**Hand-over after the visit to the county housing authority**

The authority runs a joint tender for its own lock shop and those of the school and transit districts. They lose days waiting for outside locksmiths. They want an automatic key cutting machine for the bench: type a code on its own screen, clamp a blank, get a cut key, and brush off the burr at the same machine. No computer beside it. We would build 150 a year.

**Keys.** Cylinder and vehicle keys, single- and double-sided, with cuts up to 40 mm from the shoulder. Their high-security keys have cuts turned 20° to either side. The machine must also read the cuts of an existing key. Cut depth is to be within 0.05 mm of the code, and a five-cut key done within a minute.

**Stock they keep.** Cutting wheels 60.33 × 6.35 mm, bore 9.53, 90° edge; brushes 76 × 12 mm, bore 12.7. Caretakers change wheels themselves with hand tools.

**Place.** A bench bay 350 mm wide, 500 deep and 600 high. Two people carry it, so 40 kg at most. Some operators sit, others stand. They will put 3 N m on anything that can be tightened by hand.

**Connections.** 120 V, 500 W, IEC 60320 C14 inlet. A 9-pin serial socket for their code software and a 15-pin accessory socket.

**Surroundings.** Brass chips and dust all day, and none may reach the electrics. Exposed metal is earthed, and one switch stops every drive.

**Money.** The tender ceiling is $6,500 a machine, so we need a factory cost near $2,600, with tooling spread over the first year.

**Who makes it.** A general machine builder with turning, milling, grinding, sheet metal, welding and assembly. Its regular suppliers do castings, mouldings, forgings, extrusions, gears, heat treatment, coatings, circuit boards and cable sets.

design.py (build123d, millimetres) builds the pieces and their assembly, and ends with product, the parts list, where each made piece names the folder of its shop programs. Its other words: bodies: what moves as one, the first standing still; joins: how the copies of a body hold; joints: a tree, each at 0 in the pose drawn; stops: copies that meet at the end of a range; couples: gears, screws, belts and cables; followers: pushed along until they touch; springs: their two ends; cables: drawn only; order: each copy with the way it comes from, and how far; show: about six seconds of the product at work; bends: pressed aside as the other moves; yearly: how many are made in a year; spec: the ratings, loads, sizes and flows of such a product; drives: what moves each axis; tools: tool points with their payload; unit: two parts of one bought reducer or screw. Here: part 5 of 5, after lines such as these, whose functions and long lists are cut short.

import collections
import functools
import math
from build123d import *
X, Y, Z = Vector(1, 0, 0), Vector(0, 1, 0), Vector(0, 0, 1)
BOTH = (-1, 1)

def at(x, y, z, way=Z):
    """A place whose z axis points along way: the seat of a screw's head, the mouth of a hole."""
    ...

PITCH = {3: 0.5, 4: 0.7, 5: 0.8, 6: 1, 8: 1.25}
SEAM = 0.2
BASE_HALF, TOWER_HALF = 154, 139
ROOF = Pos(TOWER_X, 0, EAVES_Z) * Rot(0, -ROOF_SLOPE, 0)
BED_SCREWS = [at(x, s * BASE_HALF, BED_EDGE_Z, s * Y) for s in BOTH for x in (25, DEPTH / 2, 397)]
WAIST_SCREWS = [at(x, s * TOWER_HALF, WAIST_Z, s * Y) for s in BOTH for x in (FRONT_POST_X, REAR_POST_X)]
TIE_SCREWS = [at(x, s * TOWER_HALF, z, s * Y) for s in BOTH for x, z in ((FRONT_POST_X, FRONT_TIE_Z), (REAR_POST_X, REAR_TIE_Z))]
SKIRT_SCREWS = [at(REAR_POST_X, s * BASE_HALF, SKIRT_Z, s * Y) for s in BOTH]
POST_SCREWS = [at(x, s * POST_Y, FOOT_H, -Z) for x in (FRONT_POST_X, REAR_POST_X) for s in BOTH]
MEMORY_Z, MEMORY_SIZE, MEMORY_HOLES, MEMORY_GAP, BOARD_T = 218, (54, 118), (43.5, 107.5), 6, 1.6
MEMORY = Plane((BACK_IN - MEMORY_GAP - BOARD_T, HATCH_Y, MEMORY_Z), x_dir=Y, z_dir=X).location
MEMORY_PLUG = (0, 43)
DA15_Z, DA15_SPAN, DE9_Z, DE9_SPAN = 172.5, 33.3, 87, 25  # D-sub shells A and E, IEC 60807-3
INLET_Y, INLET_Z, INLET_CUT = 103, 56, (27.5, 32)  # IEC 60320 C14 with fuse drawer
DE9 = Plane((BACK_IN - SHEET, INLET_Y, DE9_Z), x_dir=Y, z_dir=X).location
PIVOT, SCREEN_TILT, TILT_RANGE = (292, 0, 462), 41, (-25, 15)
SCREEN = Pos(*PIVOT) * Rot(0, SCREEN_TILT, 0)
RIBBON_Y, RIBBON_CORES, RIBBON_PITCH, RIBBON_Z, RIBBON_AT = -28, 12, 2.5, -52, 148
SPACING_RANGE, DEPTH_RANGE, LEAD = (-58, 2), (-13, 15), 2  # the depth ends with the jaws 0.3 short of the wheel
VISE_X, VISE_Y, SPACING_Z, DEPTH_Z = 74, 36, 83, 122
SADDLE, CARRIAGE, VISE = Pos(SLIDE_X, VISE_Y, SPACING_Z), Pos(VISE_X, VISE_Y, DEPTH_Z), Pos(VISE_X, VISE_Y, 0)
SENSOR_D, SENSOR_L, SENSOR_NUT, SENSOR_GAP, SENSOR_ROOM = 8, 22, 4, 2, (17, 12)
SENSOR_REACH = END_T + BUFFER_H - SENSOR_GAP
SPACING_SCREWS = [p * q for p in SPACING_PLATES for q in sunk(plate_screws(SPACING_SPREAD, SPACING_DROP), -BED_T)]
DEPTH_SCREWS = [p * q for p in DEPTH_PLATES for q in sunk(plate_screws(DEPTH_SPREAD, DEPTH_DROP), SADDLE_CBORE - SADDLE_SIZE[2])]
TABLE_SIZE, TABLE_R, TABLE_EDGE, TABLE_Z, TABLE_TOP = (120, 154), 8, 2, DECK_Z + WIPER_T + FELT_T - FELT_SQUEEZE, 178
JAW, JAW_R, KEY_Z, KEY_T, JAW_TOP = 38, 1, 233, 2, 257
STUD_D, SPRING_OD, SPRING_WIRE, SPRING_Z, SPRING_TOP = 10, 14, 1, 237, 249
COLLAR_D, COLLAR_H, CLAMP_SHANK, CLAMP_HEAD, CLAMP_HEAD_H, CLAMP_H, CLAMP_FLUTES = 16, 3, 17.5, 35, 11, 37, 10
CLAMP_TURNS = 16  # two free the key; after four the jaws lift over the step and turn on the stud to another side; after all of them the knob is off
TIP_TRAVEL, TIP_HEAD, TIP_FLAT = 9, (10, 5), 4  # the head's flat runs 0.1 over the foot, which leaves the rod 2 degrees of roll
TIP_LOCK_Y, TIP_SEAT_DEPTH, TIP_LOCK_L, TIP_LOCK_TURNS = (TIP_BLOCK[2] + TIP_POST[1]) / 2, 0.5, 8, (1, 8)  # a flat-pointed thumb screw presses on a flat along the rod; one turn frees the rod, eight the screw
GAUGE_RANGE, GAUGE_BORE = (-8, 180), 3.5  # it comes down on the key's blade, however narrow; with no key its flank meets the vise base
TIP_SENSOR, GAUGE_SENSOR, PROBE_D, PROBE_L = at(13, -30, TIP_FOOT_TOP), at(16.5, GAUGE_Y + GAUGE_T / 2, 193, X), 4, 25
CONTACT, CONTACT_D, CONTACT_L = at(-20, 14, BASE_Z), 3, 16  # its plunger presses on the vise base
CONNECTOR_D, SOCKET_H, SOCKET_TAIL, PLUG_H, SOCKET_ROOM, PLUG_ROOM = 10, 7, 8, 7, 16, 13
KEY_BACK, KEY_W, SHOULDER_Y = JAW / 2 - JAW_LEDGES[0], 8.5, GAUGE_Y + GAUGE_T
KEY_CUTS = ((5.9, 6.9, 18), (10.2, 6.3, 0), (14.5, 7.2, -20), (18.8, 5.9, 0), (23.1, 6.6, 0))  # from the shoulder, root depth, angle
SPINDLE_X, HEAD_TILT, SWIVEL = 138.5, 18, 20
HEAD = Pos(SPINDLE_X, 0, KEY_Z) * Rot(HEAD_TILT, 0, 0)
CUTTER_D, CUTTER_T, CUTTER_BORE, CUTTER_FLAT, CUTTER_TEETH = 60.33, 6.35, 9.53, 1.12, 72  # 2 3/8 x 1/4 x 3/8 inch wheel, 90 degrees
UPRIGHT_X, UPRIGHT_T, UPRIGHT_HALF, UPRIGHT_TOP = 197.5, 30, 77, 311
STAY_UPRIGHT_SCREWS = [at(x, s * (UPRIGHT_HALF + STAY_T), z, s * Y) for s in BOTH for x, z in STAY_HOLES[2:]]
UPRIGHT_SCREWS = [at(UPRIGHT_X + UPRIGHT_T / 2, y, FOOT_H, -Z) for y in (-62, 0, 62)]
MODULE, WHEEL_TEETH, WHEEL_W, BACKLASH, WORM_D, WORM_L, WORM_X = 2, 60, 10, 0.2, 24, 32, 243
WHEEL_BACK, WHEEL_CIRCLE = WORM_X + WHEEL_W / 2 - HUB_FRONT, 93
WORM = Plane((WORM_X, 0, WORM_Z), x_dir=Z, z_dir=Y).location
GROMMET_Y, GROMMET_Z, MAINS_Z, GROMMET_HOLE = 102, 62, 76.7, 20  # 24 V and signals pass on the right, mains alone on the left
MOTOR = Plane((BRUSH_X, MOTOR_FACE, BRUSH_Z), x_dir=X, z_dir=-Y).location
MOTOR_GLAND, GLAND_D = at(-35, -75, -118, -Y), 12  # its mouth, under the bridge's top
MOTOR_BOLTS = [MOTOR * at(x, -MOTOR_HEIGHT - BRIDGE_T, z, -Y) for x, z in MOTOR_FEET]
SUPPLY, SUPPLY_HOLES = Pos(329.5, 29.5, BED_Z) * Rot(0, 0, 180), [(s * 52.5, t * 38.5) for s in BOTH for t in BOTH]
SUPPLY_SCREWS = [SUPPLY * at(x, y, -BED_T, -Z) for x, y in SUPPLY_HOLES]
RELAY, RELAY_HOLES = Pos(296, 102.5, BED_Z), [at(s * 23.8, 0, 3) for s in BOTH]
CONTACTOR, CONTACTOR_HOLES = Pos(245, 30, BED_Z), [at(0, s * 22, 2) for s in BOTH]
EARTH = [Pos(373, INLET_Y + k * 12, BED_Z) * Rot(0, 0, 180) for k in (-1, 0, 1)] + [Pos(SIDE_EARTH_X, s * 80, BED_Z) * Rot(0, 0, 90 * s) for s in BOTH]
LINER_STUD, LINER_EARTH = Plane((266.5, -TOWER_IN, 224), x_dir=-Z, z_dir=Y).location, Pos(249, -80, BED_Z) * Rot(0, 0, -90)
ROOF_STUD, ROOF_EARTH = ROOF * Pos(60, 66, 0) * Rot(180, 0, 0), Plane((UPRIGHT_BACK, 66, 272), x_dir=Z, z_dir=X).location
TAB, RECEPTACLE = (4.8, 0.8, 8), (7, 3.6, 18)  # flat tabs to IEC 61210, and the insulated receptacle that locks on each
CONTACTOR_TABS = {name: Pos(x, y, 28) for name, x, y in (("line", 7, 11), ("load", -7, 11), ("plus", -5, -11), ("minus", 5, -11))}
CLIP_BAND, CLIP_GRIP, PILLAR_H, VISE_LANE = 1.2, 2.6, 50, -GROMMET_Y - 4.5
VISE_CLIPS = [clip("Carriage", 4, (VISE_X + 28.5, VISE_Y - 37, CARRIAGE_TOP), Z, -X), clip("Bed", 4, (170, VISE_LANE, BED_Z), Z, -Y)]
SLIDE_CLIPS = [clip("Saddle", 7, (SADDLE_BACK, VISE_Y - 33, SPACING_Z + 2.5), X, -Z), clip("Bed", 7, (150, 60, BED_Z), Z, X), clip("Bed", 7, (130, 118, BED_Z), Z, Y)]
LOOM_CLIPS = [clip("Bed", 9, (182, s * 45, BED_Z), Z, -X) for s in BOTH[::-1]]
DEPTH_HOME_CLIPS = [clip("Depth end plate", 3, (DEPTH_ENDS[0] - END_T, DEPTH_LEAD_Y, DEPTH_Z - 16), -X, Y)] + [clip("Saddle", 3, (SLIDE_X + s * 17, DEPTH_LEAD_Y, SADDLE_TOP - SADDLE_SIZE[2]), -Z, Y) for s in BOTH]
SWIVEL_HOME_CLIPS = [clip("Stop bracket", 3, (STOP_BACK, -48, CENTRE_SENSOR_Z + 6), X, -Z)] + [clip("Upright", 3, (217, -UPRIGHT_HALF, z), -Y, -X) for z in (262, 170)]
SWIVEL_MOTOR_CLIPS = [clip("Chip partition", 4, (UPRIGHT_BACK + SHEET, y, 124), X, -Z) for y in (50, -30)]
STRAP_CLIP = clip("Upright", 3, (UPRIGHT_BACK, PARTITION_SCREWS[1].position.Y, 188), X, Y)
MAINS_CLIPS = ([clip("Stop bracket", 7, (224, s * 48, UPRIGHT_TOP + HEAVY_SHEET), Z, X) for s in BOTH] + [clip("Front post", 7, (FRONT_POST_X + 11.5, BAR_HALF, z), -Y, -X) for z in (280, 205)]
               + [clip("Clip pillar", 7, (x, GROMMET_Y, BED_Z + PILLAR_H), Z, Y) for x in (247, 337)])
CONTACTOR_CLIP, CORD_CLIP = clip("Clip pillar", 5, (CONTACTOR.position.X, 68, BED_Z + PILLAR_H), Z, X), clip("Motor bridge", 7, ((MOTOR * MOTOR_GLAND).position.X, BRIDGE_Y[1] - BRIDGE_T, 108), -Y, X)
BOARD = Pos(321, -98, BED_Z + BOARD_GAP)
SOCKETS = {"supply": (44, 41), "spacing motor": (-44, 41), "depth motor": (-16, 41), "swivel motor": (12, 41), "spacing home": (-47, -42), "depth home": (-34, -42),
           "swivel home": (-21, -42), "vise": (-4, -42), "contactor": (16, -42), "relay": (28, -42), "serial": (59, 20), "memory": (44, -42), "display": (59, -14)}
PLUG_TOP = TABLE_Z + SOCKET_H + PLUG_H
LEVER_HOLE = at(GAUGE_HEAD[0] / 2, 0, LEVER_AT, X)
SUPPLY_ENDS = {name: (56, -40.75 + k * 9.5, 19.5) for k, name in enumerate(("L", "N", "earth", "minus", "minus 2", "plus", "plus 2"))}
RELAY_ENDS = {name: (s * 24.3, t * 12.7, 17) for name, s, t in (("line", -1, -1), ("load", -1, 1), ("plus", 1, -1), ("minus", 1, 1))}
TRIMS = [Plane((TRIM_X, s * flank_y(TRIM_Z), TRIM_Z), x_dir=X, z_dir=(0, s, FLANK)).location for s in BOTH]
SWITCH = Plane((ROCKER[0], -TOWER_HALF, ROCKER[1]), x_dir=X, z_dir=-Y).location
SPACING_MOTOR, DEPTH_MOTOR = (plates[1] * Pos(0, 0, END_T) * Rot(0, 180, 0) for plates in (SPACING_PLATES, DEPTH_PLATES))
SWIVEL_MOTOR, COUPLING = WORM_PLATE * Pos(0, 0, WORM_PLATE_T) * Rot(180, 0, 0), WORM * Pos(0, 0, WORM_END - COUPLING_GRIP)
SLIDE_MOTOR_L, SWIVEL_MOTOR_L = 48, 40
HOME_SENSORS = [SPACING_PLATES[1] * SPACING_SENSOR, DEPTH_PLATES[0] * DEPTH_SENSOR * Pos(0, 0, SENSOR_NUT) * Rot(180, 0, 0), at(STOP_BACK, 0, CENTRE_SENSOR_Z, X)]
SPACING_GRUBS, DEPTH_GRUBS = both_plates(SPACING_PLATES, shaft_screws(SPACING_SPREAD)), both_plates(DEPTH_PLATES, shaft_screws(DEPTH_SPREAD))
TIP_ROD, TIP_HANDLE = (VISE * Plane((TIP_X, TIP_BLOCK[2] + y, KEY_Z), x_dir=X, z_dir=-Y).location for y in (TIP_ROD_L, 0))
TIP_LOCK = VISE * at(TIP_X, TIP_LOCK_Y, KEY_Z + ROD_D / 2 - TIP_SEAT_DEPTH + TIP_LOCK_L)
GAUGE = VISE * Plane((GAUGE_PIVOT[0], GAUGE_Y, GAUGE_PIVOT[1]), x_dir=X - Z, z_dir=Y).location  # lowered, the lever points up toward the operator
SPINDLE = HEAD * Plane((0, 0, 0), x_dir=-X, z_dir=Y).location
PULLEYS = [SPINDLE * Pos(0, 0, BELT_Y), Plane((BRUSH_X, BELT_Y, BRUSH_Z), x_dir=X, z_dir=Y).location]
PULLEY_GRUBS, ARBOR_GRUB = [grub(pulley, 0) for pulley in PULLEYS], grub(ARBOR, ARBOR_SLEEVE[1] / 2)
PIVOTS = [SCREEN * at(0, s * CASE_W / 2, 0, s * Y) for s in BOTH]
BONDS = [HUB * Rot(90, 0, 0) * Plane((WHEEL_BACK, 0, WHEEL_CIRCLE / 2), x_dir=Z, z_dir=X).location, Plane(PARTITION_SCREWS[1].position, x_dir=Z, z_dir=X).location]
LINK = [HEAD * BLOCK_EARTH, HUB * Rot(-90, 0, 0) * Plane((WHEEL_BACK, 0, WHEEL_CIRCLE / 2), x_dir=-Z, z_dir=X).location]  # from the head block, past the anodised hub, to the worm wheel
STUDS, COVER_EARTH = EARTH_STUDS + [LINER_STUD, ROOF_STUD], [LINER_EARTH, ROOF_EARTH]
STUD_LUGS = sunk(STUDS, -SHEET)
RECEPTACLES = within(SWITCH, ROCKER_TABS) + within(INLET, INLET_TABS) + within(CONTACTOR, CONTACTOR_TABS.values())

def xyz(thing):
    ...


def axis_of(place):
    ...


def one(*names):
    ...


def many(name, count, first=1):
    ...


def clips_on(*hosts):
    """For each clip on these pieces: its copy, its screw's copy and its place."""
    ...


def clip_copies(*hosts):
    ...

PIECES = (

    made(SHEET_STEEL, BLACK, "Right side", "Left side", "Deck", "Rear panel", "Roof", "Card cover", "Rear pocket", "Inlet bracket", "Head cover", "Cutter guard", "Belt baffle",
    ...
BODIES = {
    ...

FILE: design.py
    "table": one("Carriage", "Depth nut", "Riser", "Table", "Pedestal", "Vise base", "Clamp stud", "Lower jaw", "Key", "Jaw spring", "Tip gauge block", "Tip block screw", "Gauge lug", "Contact pin") + clip_copies("Carriage")
    + one("Vise socket", "Vise socket nut", "Vise plug") + many("Bush screw, thread lock", 4, 5) + many("Depth ball bush", 4) + many("Depth nut screw", 4) + many("Bolt sleeve", 4) + many("Riser bolt, thread lock", 4) + many("Vise base screw, thread lock", 3) + many("Lug screw", 2) + many("Gauge sensor", 2),
    "clamp knob": one("Clamp knob"),
    "upper jaw": one("Upper jaw", "Thrust collar"),
    "tip gauge": one("Tip gauge rod", "Gauge handle"),
    "shoulder gauge": one("Shoulder gauge", "Gauge shaft", "Gauge wave washer", "Gauge lever"),
    "tip lock": one("Tip gauge lock screw"),
    "head": one("Swivel hub", "Worm wheel", "Swivel flag", "Head block", "Head cover", "Guard nut", "Cutter guard", "Thumb screw") + many("Hub bearing inner ring", 2) + many("Worm wheel screw, thread lock", 6)
    + many("Head dowel", 2) + many("Head block screw, thread lock", 4) + many("Spindle bearing outer ring", 2) + many("Head cover standoff", 2) + many("Head cover screw, thread lock", 2)
    + one("Belt baffle", "Spindle wave washer", "Leaf standoff", "Earth leaf", "Leaf screw", "Head earth screw") + ["Earth lug-13", "Toothed washer-13", "Toothed washer-19"] + many("Bonding lug", 2) + many("Baffle screw, thread lock", 2),
    "worm": one("Worm", "Coupling", "Swivel motor shaft") + many("Worm bearing inner ring", 2) + many("Coupling screw, thread lock", 2),
    "spindle": one("Spindle", "Spindle nut, thread lock", "Pulley", "Pulley set screw, thread lock", "Cutter wheel", "Cutter nut") + many("Spindle spacer", 2) + many("Spindle bearing inner ring", 2) + many("Cutter washer", 2),
    "rotor": one("Cutter motor rotor", "Brush arbor", "Brush hub", "Brush", "Brush washer", "Brush screw, thread lock", "Brush collar", "Hub set screw, thread lock") + ["Pulley-2", "Pulley set screw, thread lock-2"],
    "screen": one("Screen front", "Screen back", "Touch display", "Stylus ledge") + many("Display screw", 4) + many("Screen end plate", 2) + many("Case screw, thread lock", 8) + many("Ledge nut", 2) + many("Ledge screw, thread lock", 2)
    + many("Friction washer", 2) + many("Tilt stop screw", 2) + many("Star knob", 2) + one("Flat cable grommet"),
    "rocker": one("Mains switch rocker"),
}


def joined(how, copies, hosts):
    """Shares the copies out evenly among the hosts."""
    return [[copy, hosts[k * len(hosts) // len(copies)], how] for k, copy in enumerate(copies)]


SIDES, SPACING_PAIR, DEPTH_PAIR = one("Right side", "Left side"), one("Spacing end plate", "Spacing motor plate"), one("Depth end plate", "Depth motor plate")
# Glue is retaining compound in the seats of bushes, bearings, sensors, sleeves and lever, thread lock on the stud and the handle, and adhesive under felts, filters, buffers, trims and plate.
# The inner rings of the two screw bearings are only pushed on the screws' crests, so that a motor pulls out with its screw
JOINS = (
    joined("press", many("Upright dowel", 2), one("Upright")) + joined("press", many("Spacing dowel", 4), SPACING_PAIR) + joined("press", many("Depth dowel", 4), DEPTH_PAIR)
    + joined("press", many("Head dowel", 2), one("Head block"))
    + joined("glue", many("Spacing ball bush", 4), one("Saddle")) + joined("glue", many("Depth ball bush", 4), one("Carriage"))
    + joined("press", many("Screw bearing outer ring", 2), one("Spacing end plate", "Depth end plate")) + joined("press", many("Screw bearing inner ring", 2), one("Spacing lead screw", "Depth lead screw"))
    + joined("glue", many("Hub bearing outer ring", 2), one("Upright")) + joined("glue", many("Hub bearing inner ring", 2), one("Swivel hub"))
    + joined("press", many("Worm bearing outer ring", 2), many("Worm block", 2)) + joined("press", many("Worm bearing inner ring", 2), one("Worm"))
    + joined("glue", one("Spindle bearing outer ring"), one("Head block")) + joined("press", many("Spindle bearing inner ring", 2), one("Spindle"))
    + joined("press", one("Gauge shaft"), one("Shoulder gauge")) + joined("glue", one("Contact pin", "Clamp stud"), one("Pedestal", "Vise base"))
    + joined("glue", one("Gauge handle", "Gauge lever"), one("Tip gauge rod", "Gauge shaft")) + joined("glue", many("Bolt sleeve", 4), one("Pedestal"))
    + joined("weld", one("Liner back", "Liner frame"), one("Brush liner")) + joined("weld", one("Liner frame"), one("Liner back"))
    + joined("press", many("Deck nut", 4), SIDES) + joined("press", many("Earth stud", 4), SIDES + one("Liner frame", "Roof")) + joined("press", many("Liner nut", 4), one("Liner frame")) + joined("press", many("Stand nut", 2), one("Roof"))
    + joined("press", many("Card cover nut", 2) + one("Pocket nut"), one("Rear panel")) + joined("press", one("Guard nut"), one("Head cover")) + joined("press", many("Ledge nut", 2), one("Screen front"))
    + joined("glue", many("Spacing buffer", 2), SPACING_PAIR) + joined("glue", one("Depth buffer"), DEPTH_PAIR[:1]) + joined("glue", many("Side trim", 2), SIDES)
    + joined("glue", one("Rating plate", "Swivel felt", "Table felt"), one("Rear panel", "Mirror panel", "Wiper frame")) + joined("glue", many("Gauge sensor", 2), one("Pedestal"))
    + joined("glue", many("Slot filter", 4), one("Rear panel") * 3 + one("Roof")) + joined("glue", many("Side filter", 3), SIDES + one("Right side"))
    + joined("snap", one("Mains switch", "Mains inlet"), one("Right side", "Inlet bracket")) + joined("snap", many("Grommet", 2), one("Chip partition"))
    + joined("snap", one("Roof grommet", "Flat cable grommet", "Vise plug"), one("Roof", "Screen back", "Vise socket"))
    + joined("press", many("Tab receptacle", 11), one("Mains switch") * 4 + one("Mains inlet") * 3 + one("Motor contactor") * 4)
    + joined("rests", one("Code card"), one("Pocket spacer"))
)


def joint(name, kind, on, moves, place, axis, travel=None, **more):
    return {"name": name, "type": kind, "on": on, "moves": moves, "at": xyz(place), "axis": xyz(axis), **({"range": list(travel)} if travel else {}), **more}


CLAMP_LIFT, TIP_UNLOCKED, ROCKER_THROW = CLAMP_TURNS * PITCH[8], 360 * TIP_LOCK_TURNS[0], 18
JOINTS = [
    joint("spacing", "slide", "frame", "saddle", SADDLE, Y, SPACING_RANGE),
    joint("spacing screw", "hinge", "frame", "spacing screw", SPACING_MOTOR, Y),
    joint("depth", "slide", "saddle", "table", CARRIAGE, X, DEPTH_RANGE),
    joint("depth screw", "hinge", "saddle", "depth screw", DEPTH_MOTOR, X),
    joint("swivel", "hinge", "frame", "head", at(UPRIGHT_X + UPRIGHT_T / 2, 0, KEY_Z), X, (-SWIVEL - HEAD_TILT, SWIVEL - HEAD_TILT)),
    joint("worm", "hinge", "frame", "worm", WORM, Y),
    joint("cutter motor", "hinge", "frame", "rotor", MOTOR, -Y),
    joint("spindle", "hinge", "head", "spindle", PULLEYS[0], -axis_of(SPINDLE)),
    joint("clamp", "screw", "table", "clamp knob", VISE * Pos(0, 0, JAW_TOP + COLLAR_H), Z, (0, 360 * CLAMP_TURNS), pitch=PITCH[8], comes_out=True),
    joint("jaw", "slide", "table", "upper jaw", VISE * Pos(0, 0, SPRING_TOP), Z, (0, CLAMP_LIFT), comes_out=True),  # as far as the spring lifts it; a hand takes it off the stud
    joint("tip lock", "screw", "table", "tip lock", TIP_LOCK, Z, (0, 360 * TIP_LOCK_TURNS[1]), pitch=PITCH[5], comes_out=True),
    joint("tip gauge", "slide", "table", "tip gauge", TIP_HANDLE, -Y, (0, TIP_TRAVEL), holds_by=one("Tip gauge lock screw", "Tip gauge rod"), after={"tip lock": TIP_UNLOCKED}),
    joint("shoulder gauge", "hinge", "table", "shoulder gauge", GAUGE, Y, GAUGE_RANGE, holds_by=one("Gauge wave washer", "Gauge lug")),
    joint("screen tilt", "hinge", "frame", "screen", SCREEN, Y, TILT_RANGE, holds_by=one("Friction washer", "Screen stand")),
    joint("mains switch", "hinge", "frame", "rocker", SWITCH, X, (-ROCKER_THROW, 0), holds_by=one("Mains switch", "Mains switch rocker")),
]


def put(copies, way=None, travel=60):
    return [{"put": one(copies) if isinstance(copies, str) and copies[0] != "@" else [copies] if isinstance(copies, str) else copies, **({"from": xyz(way), "travel": travel} if way else {})}]


def put_each(name, places, travel=40, first=1):
    """Every copy comes in along its own axis; those that come the same way share a step."""
    steps = {}
    for copy, place in zip(many(name, len(places), first), places):
        steps.setdefault(tuple(xyz(axis_of(place))), []).append(copy)
    return [step for way, copies in steps.items() for step in put(copies, Vector(way), travel)]


def group(name, *steps):
    return [{"group": name, "steps": [step for some in steps for step in some]}]


def bearing(name, k, way, travel=30):
    return put([f"{name} outer ring-{k}", f"{name} inner ring-{k}"], way, travel)


def slide_block(axis, name, way):
    """Saddle or carriage with its bushes and nut."""
    return group(name.lower(), put(name), put(many(f"{axis} ball bush", 2), way), put(many(f"{axis} ball bush", 2, 3), -way), put(f"{axis} nut", way), put(many(f"{axis} nut screw", 4), way))


def slide_ends(axis, k, way, far, near):
    """far and near: what else goes on the end plate and on the motor plate."""
    return (group(f"{axis} far end", put(f"{axis} end plate"), put(many(f"{axis} dowel", 2), -Z), bearing("Screw bearing", k, way), put(f"{axis} buffer", way), far)
            + group(f"{axis} motor end", put(f"{axis} motor plate"), put(many(f"{axis} dowel", 2, 3), -Z), near,
                    put(one(f"{axis} motor caps", f"{axis} motor stator", f"{axis} lead screw"), way, 200), put(many(f"{axis} motor screw", 4), -way)))


def stay_on(k):
    return put([f"Stay-{k}"], -Y) + put(many("Stay screw, thread lock", 2, 2 * k - 1), -Y)


def slide(axis, block, way, grubs, first):
    return group(f"{axis} slide", put(f"@{axis} motor end"), put(f"@{block}", -way, 200), put(f"@{axis} far end", -way), put(many(f"{axis} shaft", 2), -way, 200), put_each(f"{axis} shaft screw", grubs),
                 put(many("Bush screw, thread lock", 4, first), -Z))


def lug(k, way):
    return put([f"Earth lug-{k}"], way) + put([f"Toothed washer-{k}"], way)


def earth_stud(k):
    inward = axis_of(STUDS[k - 1])
    return put([f"Earth stud-{k}"], -inward, 20) + lug(k + len(EARTH + COVER_EARTH), inward) + put([f"Earth nut-{k}"], inward)


def put_clips(*hosts):
    return [step for copy, its_screw, place in clips_on(*hosts) for step in put([copy], axis_of(place), 20) + put([its_screw], axis_of(place), 20)]


ALONG, UPWARD = axis_of(SPINDLE), axis_of(HEAD)
CASE_BACK, CASE_UP, ROOF_UP = Plane(SCREEN).x_dir, axis_of(SCREEN), axis_of(ROOF)
ORDER = (
    slide_block("Depth", "Carriage", X) + slide_ends("Depth", 2, X, put(["Home sensor-2"], X) + put_clips("Depth end plate"), put("Depth stop screw", X) + put("Depth stop nut", X)) + slide("Depth", "carriage", X, DEPTH_GRUBS, 5)
    + slide_block("Spacing", "Saddle", Y) + slide_ends("Spacing", 1, Y, stay_on(1), put(["Spacing buffer-2"], -Y) + put("Home sensor", Y) + stay_on(2))
    + group("cross slide", put("@saddle"), put_clips("Saddle"), put("@Depth slide", Z), put_each("Depth plate screw", DEPTH_SCREWS)) + slide("Spacing", "cross slide", Y, SPACING_GRUBS, 1)
    + group("cutter spindle", put("Spindle"), bearing("Spindle bearing", 1, -ALONG, 60), put("Spindle spacer", -ALONG))
    + group("spindle fork", put("Head block"), put(many("Head dowel", 2), X), put(many("Head cover standoff", 2), -UPWARD), put("Leaf standoff", -ALONG), put("Pulley", -X), put("@cutter spindle", ALONG, 90),
            put(["Spindle spacer-2"], -ALONG), put("Spindle wave washer", -ALONG), bearing("Spindle bearing", 2, -ALONG), put("Spindle nut, thread lock", -ALONG), put_each("Pulley set screw, thread lock", PULLEY_GRUBS[:1]),
            put("Earth leaf", -ALONG), put("Leaf screw", -ALONG), put("Belt baffle", ALONG), put(many("Baffle screw, thread lock", 2), ALONG))
    + group("head", put("Swivel hub"), put("@spindle fork", -X), put(many("Head block screw, thread lock", 4), X), lug(13, X), put("Head earth screw", X))
    + group("worm shaft", put("Worm"), bearing("Worm bearing", 1, -Y), bearing("Worm bearing", 2, Y), put("Worm block", -Y), put(["Worm block-2"], Y), put("Coupling", Y), put("Coupling screw, thread lock", Z))
    + group("worm motor", put("Worm motor plate"), put(one("Swivel motor caps", "Swivel motor stator", "Swivel motor shaft"), Y), put(many("Swivel motor screw", 4), -Y))
    + group("swivel", put("Upright"), put(many("Upright dowel", 2), -Z), bearing("Hub bearing", 1, -X), bearing("Hub bearing", 2, X), put("@head", -X),
            put("Worm wheel", X), put("Swivel flag", X), put(many("Bonding lug", 2), X), put(many("Worm wheel screw, thread lock", 6), X), put("@worm shaft", -Z, 150), put(many("Worm block screw", 4), X, 50),
            put("@worm motor", Y), put(many("Worm plate screw", 2), Y, 70), put(["Coupling screw, thread lock-2"], Z), put("Stop bracket", Z), put(many("Stop bracket screw", 2), Z), put(["Home sensor-3"], X))
    + group("motor unit", put("Motor bridge"), put(one("Cutter motor", "Cutter motor rotor"), Z), put_each("Motor bolt, thread lock", MOTOR_BOLTS, 150), put_clips("Motor bridge"))
    + group("tensioner", put("Tension block"), put("Tension screw, thread lock", -X))
    + group("left post", put(["Front post-2"]), put_clips("Front post"))
    + group("wired inlet", put("Mains inlet"), put(many("Tab receptacle", 3, 5), -X))
    + group("inlet unit", put("Inlet bracket"), put("Serial socket", -X), put(many("Jack screw", 2), X))
    + group("liner", put("Liner frame"), put(many("Liner nut", 4), Y), put("Brush liner", Y), put("Liner back", Y), earth_stud(3))
    + group("mirror", put("Mirror panel"), put("Swivel felt", X))
    + group("cover", put("Head cover"), put("Guard nut", -UPWARD, 10))
    + group("deck", put("Deck"), put("Wiper frame", Z), put(many("Wiper screw", 4), -Z), put("Table felt", Z))
    + group("gauge", put("Gauge shaft"), put_each("Gauge lever", [GAUGE * LEVER_HOLE]), put("Gauge wave washer", -Y), put("Gauge lug", -Y), put("Shoulder gauge", -Y))
    + group("post", put("Pedestal"), put("Gauge sensor", Z), put(["Gauge sensor-2"], X), put("Contact pin", Z), put(many("Bolt sleeve", 4), Z), put("@gauge", X), put(many("Lug screw", 2), X))
    + group("vise base", put("Vise base"), put("Tip gauge block", Z), put("Tip block screw", -Z), put("Tip gauge rod", Y), put("Gauge handle", -Y), put("Tip gauge lock screw", Z))
    + group("riser", put("Riser"), put("Vise socket", -Z), put("Vise socket nut", Z))
    + group("right", put("Right side"), earth_stud(1), put(["Side filter-1", "Side filter-3"], Y), put(many("Deck nut", 2), -Z, 10), put_each("Side trim", TRIMS[:1]), put(one("Mains switch", "Mains switch rocker"), -Y), put(many("Tab receptacle", 4), Y))
    + group("left", put("Left side"), earth_stud(2), put(["Side filter-2"], -Y), put(many("Deck nut", 2, 3), -Z, 10), put_each("Side trim", TRIMS[1:], first=2))
    + group("memory", put("Memory board"), put("Accessory socket", X), put(many("Memory standoff", 4), X), put(many("Memory nut", 4), -X))
    + group("back", put("Rear panel"), put(many("Card cover nut", 2) + one("Pocket nut"), -X), put(many("Slot filter", 3), -X), put("@memory", -X), put(many("Memory screw", 4) + many("Jack screw", 2, 3), X), put("Rating plate", X),
            put("Card cover", X), put("Small toothed washer", X), put(many("Card cover screw", 2), X), put("Pocket spacer", X), put("Rear pocket", X), put(["Toothed washer-18"], X), put("Pocket screw", X))
    + group("screen", put("Screen front"), put(many("Ledge nut", 2), CASE_UP, 10), put("Touch display", CASE_BACK), put(many("Display screw", 4), -CASE_BACK), put(many("Screen end plate", 2), CASE_BACK),
            put(many("Case screw, thread lock", 4), -CASE_UP), put("Stylus ledge", -CASE_UP), put(many("Ledge screw, thread lock", 2), -CASE_UP), put("Screen back", CASE_BACK), put(many("Case screw, thread lock", 4, 5), CASE_BACK),
            put("Flat cable grommet", CASE_BACK))
    + group("top", put("Roof"), earth_stud(4), put(["Slot filter-4"], -ROOF_UP), put(many("Stand nut", 2) + one("Front roof bar"), -ROOF_UP), put("Rear roof bar", -Z), put(many("Roof screw", 2), Z), put("Screen stand", ROOF_UP),
            put(["Toothed washer-17"], ROOF_UP), put(many("Stand front screw", 2) + many("Stand rear screw", 2), ROOF_UP), put("Roof grommet", ROOF_UP))
    + put("Bed") + put(many("Foot", 4) + many("Foot washer", 4), -Z) + put(many("Foot screw", 4), -Z)
    + put("Motor contactor", Z) + put(many("Relay screw", 2, 3), Z) + put(many("Tab receptacle", 4, 8), Z) + put_clips("Bed")
    + put("@Spacing slide", Z) + put_each("Spacing plate screw", SPACING_SCREWS) + put("@swivel", Z) + put_each("Upright screw", UPRIGHT_SCREWS) + put_each("Stay screw, thread lock", STAY_UPRIGHT_SCREWS, first=5)
    + put("Chip partition", -Y, 320) + lug(12, X) + put(many("Partition screw", 4), X) + put(many("Grommet", 2), X) + lug(7, X) + put(["Earth screw-7"], X)
    + put_clips("Carriage", "Upright", "Stop bracket", "Chip partition")
    + put("Power supply", Z) + put_each("Supply screw", SUPPLY_SCREWS) + put(one("Motor relay") + many("Earth lug", 6), Z) + put(many("Toothed washer", 6), Z) + put(many("Relay screw", 2) + many("Earth screw", 6), Z)
    + put(many("Clip pillar", 3), Z, 20) + put_clips("Clip pillar") + put("@tensioner", Z) + put(many("Tension block screw", 2), -Z)
    + put(many("Controller standoff", 4), Z) + put("Controller board", Z) + put(many("Controller screw", 4), Z)
    + put("@inlet unit", X) + put(["Toothed washer-14"], Z) + put(many("Inlet bracket screw", 2), Z) + put("@wired inlet", X) + put("@motor unit", X, 200) + put(many("Bridge screw, thread lock", 4), Z)
    + put(["Pulley-2"], -Y) + put_each("Pulley set screw, thread lock", PULLEY_GRUBS[1:], first=2)
    + [{"put": one("Belt"), "in_place": "threaded"}]  # endless: over the outer cheek, through the hub's window and on to the motor's pulley
    + put("Brush arbor", -Y) + put_each("Hub set screw, thread lock", [ARBOR_GRUB])
    + put(one("Front post") + many("Rear post", 2), Z) + put("@left post", Z) + put_each("Post screw", POST_SCREWS)
    + put("@mirror", -X, 200) + put(many("Mirror screw", 4), -X)
    + put("Cutter washer", ALONG) + put("Cutter wheel", ALONG) + put(["Cutter washer-2"], ALONG) + put("Cutter nut", ALONG)
    + put("@cover", -X, 100) + put(["Toothed washer-19"], -UPWARD, 25) + put(many("Head cover screw, thread lock", 2), -UPWARD, 25) + put("Cutter guard", UPWARD) + put("Thumb screw", UPWARD)
    + put("@deck", -X, 220) + put(["Toothed washer-15"], -X) + put(many("Front screw", 2), -X)
    + put("@riser", Z) + [{"put": one("Table"), "path": [[0, 0, SOCKET_H + 0.3], [-150, 0, 0]]}] + put("Vise plug", Z) + put("@post", Z) + put(many("Riser bolt, thread lock", 4), Z, 100) + put("@vise base", Z) + put(many("Vise base screw, thread lock", 3), Z)
    + put("Lower jaw", Y) + put("Clamp stud", Z) + put("Key", Y) + put("Jaw spring", Z) + put("Upper jaw", Z) + put("Thrust collar", Z) + put("Clamp knob", Z)
    + put("@liner", -Y) + put("Brush collar", -Y) + put(one("Brush hub", "Brush"), -Y) + put("Brush washer", -Y) + put("Brush screw, thread lock", -Y)
    + put("@right", -Y) + put("@left", Y) + put_each("Side screw", BED_SCREWS + WAIST_SCREWS) + put(many("Liner screw", 4), -Y) + put(many("Deck screw", 4), Z)
    + put(many("Skirt spacer", 2), X) + put_each("Skirt screw", SKIRT_SCREWS)
    + put("@top", Z) + put_each("Tie screw", TIE_SCREWS) + put("@back", X) + put(["Toothed washer-16"], X) + put(many("Rear screw", 6), X) + put("Code card", Z, 70)
    + put("@screen", Z, 150) + put(many("Friction washer", 2), Z, 80) + put_each("Tilt stop screw", PIVOTS) + put_each("Star knob", PIVOTS)
)


def cut(place, root, angle):
    """The moves that make one cut: along the key, into the wheel and out again."""
    feed = SPINDLE_X - CUTTER_D / 2 - VISE_X - KEY_BACK - root
    return [{"move": {"spacing": round(place - VISE_Y - SHOULDER_Y, 2), "swivel": angle - HEAD_TILT}, "seconds": 0.6}, {"move": {"depth": round(feed, 2)}, "seconds": 0.4}, {"move": {"depth": 8}, "seconds": 0.3}]


CUTTING_MOVES = [move for spec in KEY_CUTS for move in cut(*spec)] + [{"move": {"depth": 0}, "seconds": 0.3}]
for count, step in enumerate(CUTTING_MOVES, 1):
    step["move"]["cutter motor"], step["steady"] = 360 * count, True
SHOW = ([{"move": {"shoulder gauge": GAUGE_RANGE[1], "tip lock": TIP_UNLOCKED}, "seconds": 0.6}, {"move": {"tip gauge": TIP_TRAVEL}, "seconds": 0.3}, {"move": {"tip lock": 0}, "seconds": 0.3}]
        + CUTTING_MOVES + [{"move": {"spacing": 0, "swivel": 0}, "seconds": 1}])


def route(radius, *corners):
    """Straight runs whose corners are rounded, as points with directions. A corner is a point of the frame, or (body, point)."""
    bodies, points = zip(*((c[0], Vector(c[1])) if isinstance(c, tuple) and isinstance(c[0], str) else ("frame", Vector(c)) for c in corners))
    ways = [(b - a).normalized() for a, b in zip(points, points[1:])]
    through = [[bodies[0], xyz(points[0]), xyz(ways[0])]]
    for body, point, before, after in zip(bodies[1:], points[1:], ways, ways[1:]):
        reach = radius * math.tan(math.radians(before.get_angle(after)) / 2)
        through += [[body, xyz(point - before * reach), xyz(before)], [body, xyz(point + after * reach), xyz(after)]][:1 + (reach > 0.01)]
    return through + [[bodies[-1], xyz(points[-1]), xyz(ways[-1])]]


def laid(d, finish, through):
    return {"d": d, "finish": f"{finish} plastic", "through": through}


def cable(d, finish, *corners):
    return laid(d, finish, route(BEND * d, *corners))


def bundled(d, finish, before, trunk, beside, after):
    """A lead that follows a trunk for part of its way, beside its middle. before: its corners up to the trunk, and how far ahead of it the last one lies; after: the same, from there on."""
    inside, beside, last = [], Vector(beside), Vector(trunk[0][2])
    for body, point, way in trunk:
        if last.cross(Vector(way)).length > 0.001:
            beside = beside.rotate(Axis((0, 0, 0), last.cross(Vector(way))), last.get_angle(Vector(way)))
        inside.append([body, xyz(Vector(point) + beside), way])
        last = Vector(way)
    (_, start, first), (_, end, _) = inside[0], inside[-1]
    lead_in = route(BEND * d, *before[:-1], Vector(start) - Vector(first) * before[-1], start)[:-1] if before else []
    return laid(d, finish, lead_in + inside + route(BEND * d, end, Vector(end) + last * after[0], *after[1:])[1:])


def on(body, place, *points):
    return [(body, (place * Pos(*point)).position) for point in points]


def down_to(place, end, z, dx=0, dy=0):
    """The last two corners of a lead that comes down on a terminal from the height z."""
    x, y, low = xyz(place * Pos(*end))
    return [(x + dx, y + dy, z), (x + dx, y + dy, low)]


def plug(name, z, dx=0, dy=0):
    return down_to(BOARD, (*SOCKETS[name], BOARD_T + 7), z, dx, dy)

def from_tab(tab, straight):
    """The first two corners of a lead that is crimped in a receptacle."""
    return [(tab * Pos(0, 0, RECEPTACLE[2] + z)).position for z in (0, straight)]


def from_lug(seat, straight):
    return [(seat * Pos(17 + x, 0, 2)).position for x in (0, straight)]


def down_to_lug(seat, z):
    end, corner = from_lug(seat, 10)
    return [(corner.X, corner.Y, z), corner, end]


def from_sensor(k, straight):
    return [(HOME_SENSORS[k] * Pos(0, 0, SENSOR_L - SENSOR_REACH + z)).position for z in (0, straight)]


def from_stepper(motor, length, straight):
    return [(motor * Pos(0, -16 - y, 5.5 - length)).position for y in (0, straight)]


def held(clip, across=0):
    """A lead's place in a clip."""
    return (clip.place * Pos(across, 0, clip.d / 2 + CLIP_BAND)).position


def saddle_lead(across, turn, *start):
    """From behind the saddle through its clip, in a rolling loop to the clip on the bed, and round to the loom."""
    (x, _, z), (bed_x, _, low) = held(SLIDE_CLIPS[0], across), held(SLIDE_CLIPS[1], -across)
    return [*start, ("saddle", (x, across - 32, z)), (bed_x, across - 32, low), (bed_x, turn, low), turn - LOOM_START.Y]


def depth_motor_lead():
    (x, y, top), (clip_x, _, z) = from_stepper(DEPTH_MOTOR, SLIDE_MOTOR_L, 0)[0], held(SLIDE_CLIPS[0], -1.5)
    return saddle_lead(-1.5, 82, *on("saddle", Pos(), (x, y, top), (x, y, z), (clip_x, y, z)))


def depth_home_lead():
    """Down the end plate and back under the saddle, 5 from the front wall."""
    (tail, (x, y, z)), (front, first, last) = from_sensor(1, 11.5), map(held, DEPTH_HOME_CLIPS)
    (back, _, level), sag = held(SLIDE_CLIPS[0], 2), -7 * Z
    corners = [tail, (x, y, z), front + 14 * Z, (front.X, front.Y, first.Z + sag.Z), first + sag - 27 * X, first - 12 * X, last + 12 * X, last + sag + 27 * X, (back, last.Y, last.Z + sag.Z), (back, last.Y, level)]
    return saddle_lead(2, 90, *on("saddle", Pos(), *corners))


def fixed_lead(across, turn, start, bend):
    """From the spacing slide's motor end down to the bed, through a clip and round to the loom."""
    clipped = held(SLIDE_CLIPS[2], across)
    return [start, bend, (bend.X, bend.Y, clipped.Z), clipped - 20 * X, (LOOM_START.X + turn, clipped.Y, clipped.Z), 22]


def swivel_home_lead():
    """Along the stop bracket and down the upright, clear of the belt, to the right grommet."""
    (bracket, high, low), (y, z) = map(held, SWIVEL_HOME_CLIPS), (VISE_LANE + 0.5, GROMMET_Z + 3)
    return cable(3, "black", *from_sensor(2, 12), bracket + Vector(18, 28, -3), bracket + 12 * Y, (bracket.X, high.Y, bracket.Z), high + 22 * Z, low - 15 * Z, (low.X - 5, y, 120), (low.X - 5, y, z), (238, y, z), (258, y, 80), *plug("swivel home", 80))


def vise_harness():
    """From the socket in the riser to the clip on the carriage, in a free loop to the clip on the bed, and through the right grommet."""
    (x, _, z), (bed_x, y, low), level = *map(held, VISE_CLIPS), GROMMET_Z - 2
    return cable(4, "black", *on("table", VISE, (0, 0, TABLE_Z - SOCKET_TAIL), (0, 0, z), (x - VISE_X, 0, z), (x - VISE_X, -100, z)),
                 (bed_x - 20, y, 125), (bed_x - 20, y, low), (bed_x + 15, y, low), (bed_x + 35, y, level), (240, y, level), (262, y, 72), (290, y, 72), *plug("vise", 72))


def pedestal_lead(d, finish, lane, *start):
    """Inside the pedestal: round the chamber, which holds its slack, and along the channel to the plug."""
    top = PLUG_TOP + 6.5
    return cable(d, finish, *on("table", VISE, *start, (0, lane, top), (0, lane, PLUG_TOP)))


def earth_strap():
    """From the partition's lug through a clip, and in a loop that opens as the head turns to the lug on the worm wheel."""
    x, y, z = held(STRAP_CLIP)
    return cable(3, "green", *from_lug(BONDS[1], 12), (x, y, z - 16), (x, y, z + 17), (x - 2, -116, z + 14), *on("head", BONDS[0], (75, 0, 2), (15, 0, 2)))


def switch_lead(finish, k, *after):
    """From one of the mains switch's four tabs through the sleeve."""
    return bundled(CORE, finish, [*from_tab(RECEPTACLES[k], 10), 12], MAINS_TRUNK, (1.3 * BOTH[k % 2], 0, 1.3 * BOTH[k // 2]), after)


def motor_lead(finish, angle, *after):
    return bundled(CORE, finish, [], MOTOR_CORD, Vector(1.5, 0, 0).rotate(Axis.Z, angle), after)


def contactor_lead(end, across, turn, *after):
    clipped, tab = held(CONTACTOR_CLIP, across), CONTACTOR * CONTACTOR_TABS[end]
    return cable(CORE, "black", *from_tab(tab, 10), clipped - 9 * Y, clipped + turn * Y, *after)


def side_earth_lead(k):
    x, y, z = from_lug(STUD_LUGS[k], 0)[0]
    return cable(CORE, "green", (x, y, z), (x, y, 104), (x, BOTH[k] * 118, 104), *from_lug(EARTH[3 + k], 21)[::-1])


def ribbon_core(k):
    e = (k - (RIBBON_CORES - 1) / 2) * RIBBON_PITCH
    y = RIBBON_Y + e
    return cable(RIBBON_PITCH, "black", *on("screen", SCREEN, (-7.5, y, -36.5), (4, y, -36.5), (12, y, RIBBON_Z), (42, y, RIBBON_Z)), *on("frame", ROOF, (118, y, 30), (RIBBON_AT, y, 27), (RIBBON_AT, y, -22)),
                 (392, y, 330), (392, e - 100, 200), (392, e - 100, 110), *plug("display", 75, dy=e))


BEND, CORE, SLEEVING = 3.5, 2.5, 7  # a bend's radius in diameters; a mains core; the sleeve or sheath round the cores
LOOM_START, LOOM_Y = held(LOOM_CLIPS[0]) + 15 * Y, 2.7 - GROMMET_Y
LOOM = route(16, LOOM_START, (LOOM_START.X, LOOM_Y, LOOM_START.Z), (205, LOOM_Y, GROMMET_Z), (236, LOOM_Y, GROMMET_Z))
TOP_FIRST, TOP_LAST, POST_HIGH, POST_LOW, PILLAR_FIRST, PILLAR_LAST = map(held, MAINS_CLIPS)
MAINS_WAY = [TOP_FIRST - 7 * Y, TOP_LAST + 12 * Y, (POST_HIGH.X, POST_HIGH.Y, TOP_LAST.Z), POST_LOW - 15 * Z, (201, GROMMET_Y, 125), (201, GROMMET_Y, MAINS_Z)]
MAINS_TRUNK = route(BEND * SLEEVING, *MAINS_WAY, PILLAR_FIRST + 7 * X)
CORD_START = (MOTOR * MOTOR_GLAND).position
MOTOR_CORD = route(BEND * SLEEVING, CORD_START, CORD_START - 10 * Z, held(CORD_CLIP) + 15 * Z, held(CORD_CLIP) - 7 * Z)
TO_INLET = PILLAR_LAST.X - PILLAR_FIRST.X + 3
# Rails and loads
#   120 V, 4.2 A + 1 A: inlet with fuse T6.3 A, two-pole mains switch (it stops everything), then power supply, and contactor and solid state relay in series to the cutter motor.
#     The relay switches the motor; the contactor is closed only while the processor keeps pulsing and the shoulder gauge is down.
#     Mains keeps to the left and the top of the tower, sleeved and clipped, and every tab wears a locking, insulated receptacle. 24 V and signals keep to the right.
#   Earth: inlet, power supply, motor, both sides and the brush's liner each have a lead and a lug of their own on the bed, and the roof on the upright.
#     A strap bonds the worm wheel, a wire the head block to it, a leaf the spindle, and a link the 0 V rail; toothed washers bond the inlet bracket, deck, rear panel, card cover, rear pocket, head cover and screen stand.
#   24 V, 4.5 A from the power supply, fused 4 A on the controller: three stepper drivers (each set to 1.5 A a phase; four-core leads),
#     three home sensors (three-core leads), the relay's input and the contactor's coil (two wires each), and the vise (five cores, with a plug under the pedestal):
#     its two gauge sensors, and the insulated jaws, which the earthed wheel pulls low through the key (5 mA).
#   5 V, 1 A from the controller's converter: processor, serial socket (three cores), touch display (flat cable) and memory board (eight cores).
CABLES = [
    laid(SLEEVING, "grey", route(BEND * SLEEVING, *MAINS_WAY, PILLAR_LAST + 5 * X)),
    switch_lead("black", 0, 10, *down_to(SUPPLY, SUPPLY_ENDS["L"], 75, 1.5)),
    switch_lead("white", 1, 16, *down_to(SUPPLY, SUPPLY_ENDS["N"], 82, -1.5)),
    switch_lead("black", 2, TO_INLET, *from_tab(RECEPTACLES[4], 6)[::-1]),
    switch_lead("white", 3, TO_INLET, *from_tab(RECEPTACLES[5], 6)[::-1]),
    contactor_lead("line", 1.25, 18, *down_to(SUPPLY, SUPPLY_ENDS["L"], 58, -1.5)),
    contactor_lead("load", -1.25, 24, *down_to(RELAY, RELAY_ENDS["line"], 58)),
    laid(SLEEVING, "black", MOTOR_CORD),
    motor_lead("white", 270, 10, *down_to(SUPPLY, SUPPLY_ENDS["N"], 90, 1.5)),
    motor_lead("black", 150, 16, *down_to(RELAY, RELAY_ENDS["load"], 62)),
    motor_lead("green", 30, 12, *down_to_lug(EARTH[2], 89)),
    cable(CORE, "green", *from_tab(RECEPTACLES[6], 13), *from_lug(EARTH[1], 11)[::-1]),
    cable(CORE, "green", *down_to(SUPPLY, SUPPLY_ENDS["earth"], 64, -1.5)[::-1], *down_to_lug(EARTH[0], 64)),
    cable(1.5, "black", *down_to(SUPPLY, SUPPLY_ENDS["earth"], 54, 2, 1)[::-1], *down_to(SUPPLY, SUPPLY_ENDS["minus"], 54, 2, -1)),
    earth_strap(),
    cable(1.5, "green", *on("head", LINK[0], (17, 0, 2), (24, 0, 2)), *on("head", LINK[1], (WHEEL_CIRCLE / 2 - 24, 0, 2), (15, 0, 2))),
    *[side_earth_lead(k) for k in range(2)],
    cable(CORE, "green", *from_lug(STUD_LUGS[2], 8), (255, -122, 170), (LINER_EARTH.position.X, -118, 120), *from_lug(LINER_EARTH, 21)[::-1]),
    cable(CORE, "green", *from_lug(STUD_LUGS[3], 25), (285, 66, 335), *from_lug(ROOF_EARTH, 16)[::-1]),
    *[cable(2, finish, *down_to(SUPPLY, SUPPLY_ENDS[end], 68)[::-1], (340 + 2 * s, 14 + 2 * s, 68), (340 + 2 * s, -36 + s, 68), *plug("supply", 68, 2 * s)) for s, finish, end in ((-1, "red", "plus"), (1, "black", "minus 2"))],
    *[cable(1.5, finish, *down_to(RELAY, RELAY_ENDS[end], 55 + s)[::-1], (320 + s, 5, 55 + s), (320 + s, -15, 84 + s), (320 + s, -100, 84 + s), *plug("relay", 84 + s, 1.25 * s)) for s, finish, end in ((-1, "red", "plus"), (1, "blue", "minus"))],
    *[cable(1.5, finish, *from_tab(CONTACTOR * CONTACTOR_TABS[end], 9), (245 + s, -60 + s, 90), *plug("contactor", 90, 1.25 * s)) for s, finish, end in ((-1, "red", "plus"), (1, "blue", "minus"))],
    bundled(4, "grey", fixed_lead(1.5, 2, *from_stepper(SPACING_MOTOR, SLIDE_MOTOR_L, 20)), LOOM, (2, 0, 0), [14, *plug("spacing motor", GROMMET_Z)]),
    bundled(4, "grey", depth_motor_lead(), LOOM, (-2, 0, 0), [26, *plug("depth motor", GROMMET_Z)]),
    bundled(3, "black", fixed_lead(-2, -4, *from_sensor(0, 23)), LOOM, (0, 0, -2.9), [4, (260, LOOM_Y, 55), *plug("spacing home", 55)]),
    bundled(3, "black", depth_home_lead(), LOOM, (0, 0, 2.9), [4, (254, LOOM_Y, 68), (272, LOOM_Y, 68), *plug("depth home", 66)]),
    cable(4, "grey", *from_stepper(SWIVEL_MOTOR, SWIVEL_MOTOR_L, 21), held(SWIVEL_MOTOR_CLIPS[0]) + 20 * Y, held(SWIVEL_MOTOR_CLIPS[1]) - 22 * Y, *plug("swivel motor", 124)),
    swivel_home_lead(),
    vise_harness(),
    pedestal_lead(1.8, "black", -2, xyz(TIP_SENSOR * Pos(0, 0, -PROBE_L - SEAM)), (13, -30, 186), (-24, -30, 186), (-24, -2, 189)),
    pedestal_lead(1.8, "black", 2, xyz(GAUGE_SENSOR * Pos(0, 0, -PROBE_L)), (-15, 22, 193), (-33, 24, 187), (-33, 2, 189)),
    pedestal_lead(1.5, "yellow", 0, xyz(CONTACT * Pos(0, 0, -CONTACT_L)), (-20, 14, 179), (-20, -26, 179), (-33, -26, 179), (-33, 0, 184), (-16, 0, 189)),
    cable(4, "grey", (DE9 * Pos(0, 0, -MEMORY_GAP)).position, (382, INLET_Y, DE9_Z), (382, INLET_Y - 8, 118), (397, 60, 112), (397, -60, 112), *plug("serial", 80)),
    cable(3.5, "grey", *on("frame", MEMORY, (*MEMORY_PLUG, BOARD_T + 2.6), (0, 82, BOARD_T + 2.6), (-115, 82, BOARD_T + 2.6), (-115, -88, BOARD_T + 2.6)), (365, -62, 130), *plug("memory", 130)),
    *[ribbon_core(k) for k in range(RIBBON_CORES)],
]

JAW_EDGE, STALL_FORCE = xyz(VISE * Pos(JAW / 2, 0, KEY_Z - KEY_T / 2)), 93  # at the wheel's rim, under the motor's peak torque

product = {
    "name": "Automatic key cutting machine",
    "yearly": 150,
    "pieces": PIECES,
    "bodies": BODIES,
    "joins": JOINS,
    "joints": JOINTS,
    "stops": [{"joint": name, "at": end, "between": [block, stop]} for name, ends, block, stops in (
        ("spacing", SPACING_RANGE, "Saddle-1", many("Spacing buffer", 2)), ("depth", DEPTH_RANGE, "Carriage-1", one("Depth buffer", "Depth stop screw")), ("screen tilt", TILT_RANGE, "Tilt stop screw-1", one("Screen stand") * 2),
        ("tip gauge", (0, TIP_TRAVEL), "Tip gauge block-1", one("Gauge handle", "Tip gauge rod")), ("shoulder gauge", GAUGE_RANGE, "Shoulder gauge-1", one("Vise base", "Pedestal"))) for end, stop in zip(ends, stops)],
    "couples": [
        {"follows": "spacing screw", "drive": "spacing", "ratio": -360 / LEAD, "between": one("Spacing lead screw", "Spacing nut"), "unit": True},
        {"follows": "depth screw", "drive": "depth", "ratio": -360 / LEAD, "between": one("Depth lead screw", "Depth nut"), "unit": True},
        {"follows": "worm", "drive": "swivel", "ratio": -WHEEL_TEETH, "between": one("Worm", "Worm wheel")},
        {"follows": "spindle", "drive": "cutter motor", "ratio": 1, "between": many("Pulley", 2), "belt": "Belt-1"},
    ],
    "followers": [{"joint": "jaw", "between": one("Thrust collar", "Clamp knob"), "toward": 1}],
    "bends": [one("Earth leaf", "Spindle")],
    "springs": [{"copy": "Jaw spring-1", "from": ["table", xyz(VISE * Pos(0, 0, SPRING_Z))], "to": ["upper jaw", xyz(VISE * Pos(0, 0, SPRING_TOP))]}],
    "drives": [
        {"joint": "spacing", "by": one("Spacing motor stator", "Spacing lead screw"), "rated": 200, "peak": 260, "speed": 20},
        {"joint": "depth", "by": one("Depth motor stator", "Depth lead screw"), "rated": 200, "peak": 260, "speed": 20},
        {"joint": "swivel", "by": one("Swivel motor stator", "Swivel motor shaft"), "rated": 4, "peak": 8, "speed": 30},
        {"joint": "cutter motor", "by": one("Cutter motor", "Cutter motor rotor"), "rated": 1.4, "peak": 2.8, "speed": 1725 * 6},
    ],
    "tools": [{"on": "Lower jaw-1", "at": JAW_EDGE, "payload_kg": 0.03}],
    "cables": CABLES,
    "order": ORDER,
    "show": SHOW,
    "spec": {"size": [None, 2 * BASE_HALF, 530], "grams": 32000, "volts": 120, "watts": 500,
             "loads": [{"on": "Lower jaw-1", "newtons": STALL_FORCE, "way": xyz(-Z), "at": JAW_EDGE}, {"on": "Cutter wheel-1", "newtons": STALL_FORCE, "way": xyz(Z), "at": xyz(HEAD * Pos(-CUTTER_D / 2, 0, 0))},
                       {"joint": "clamp", "newton_metres": 3}]},
}
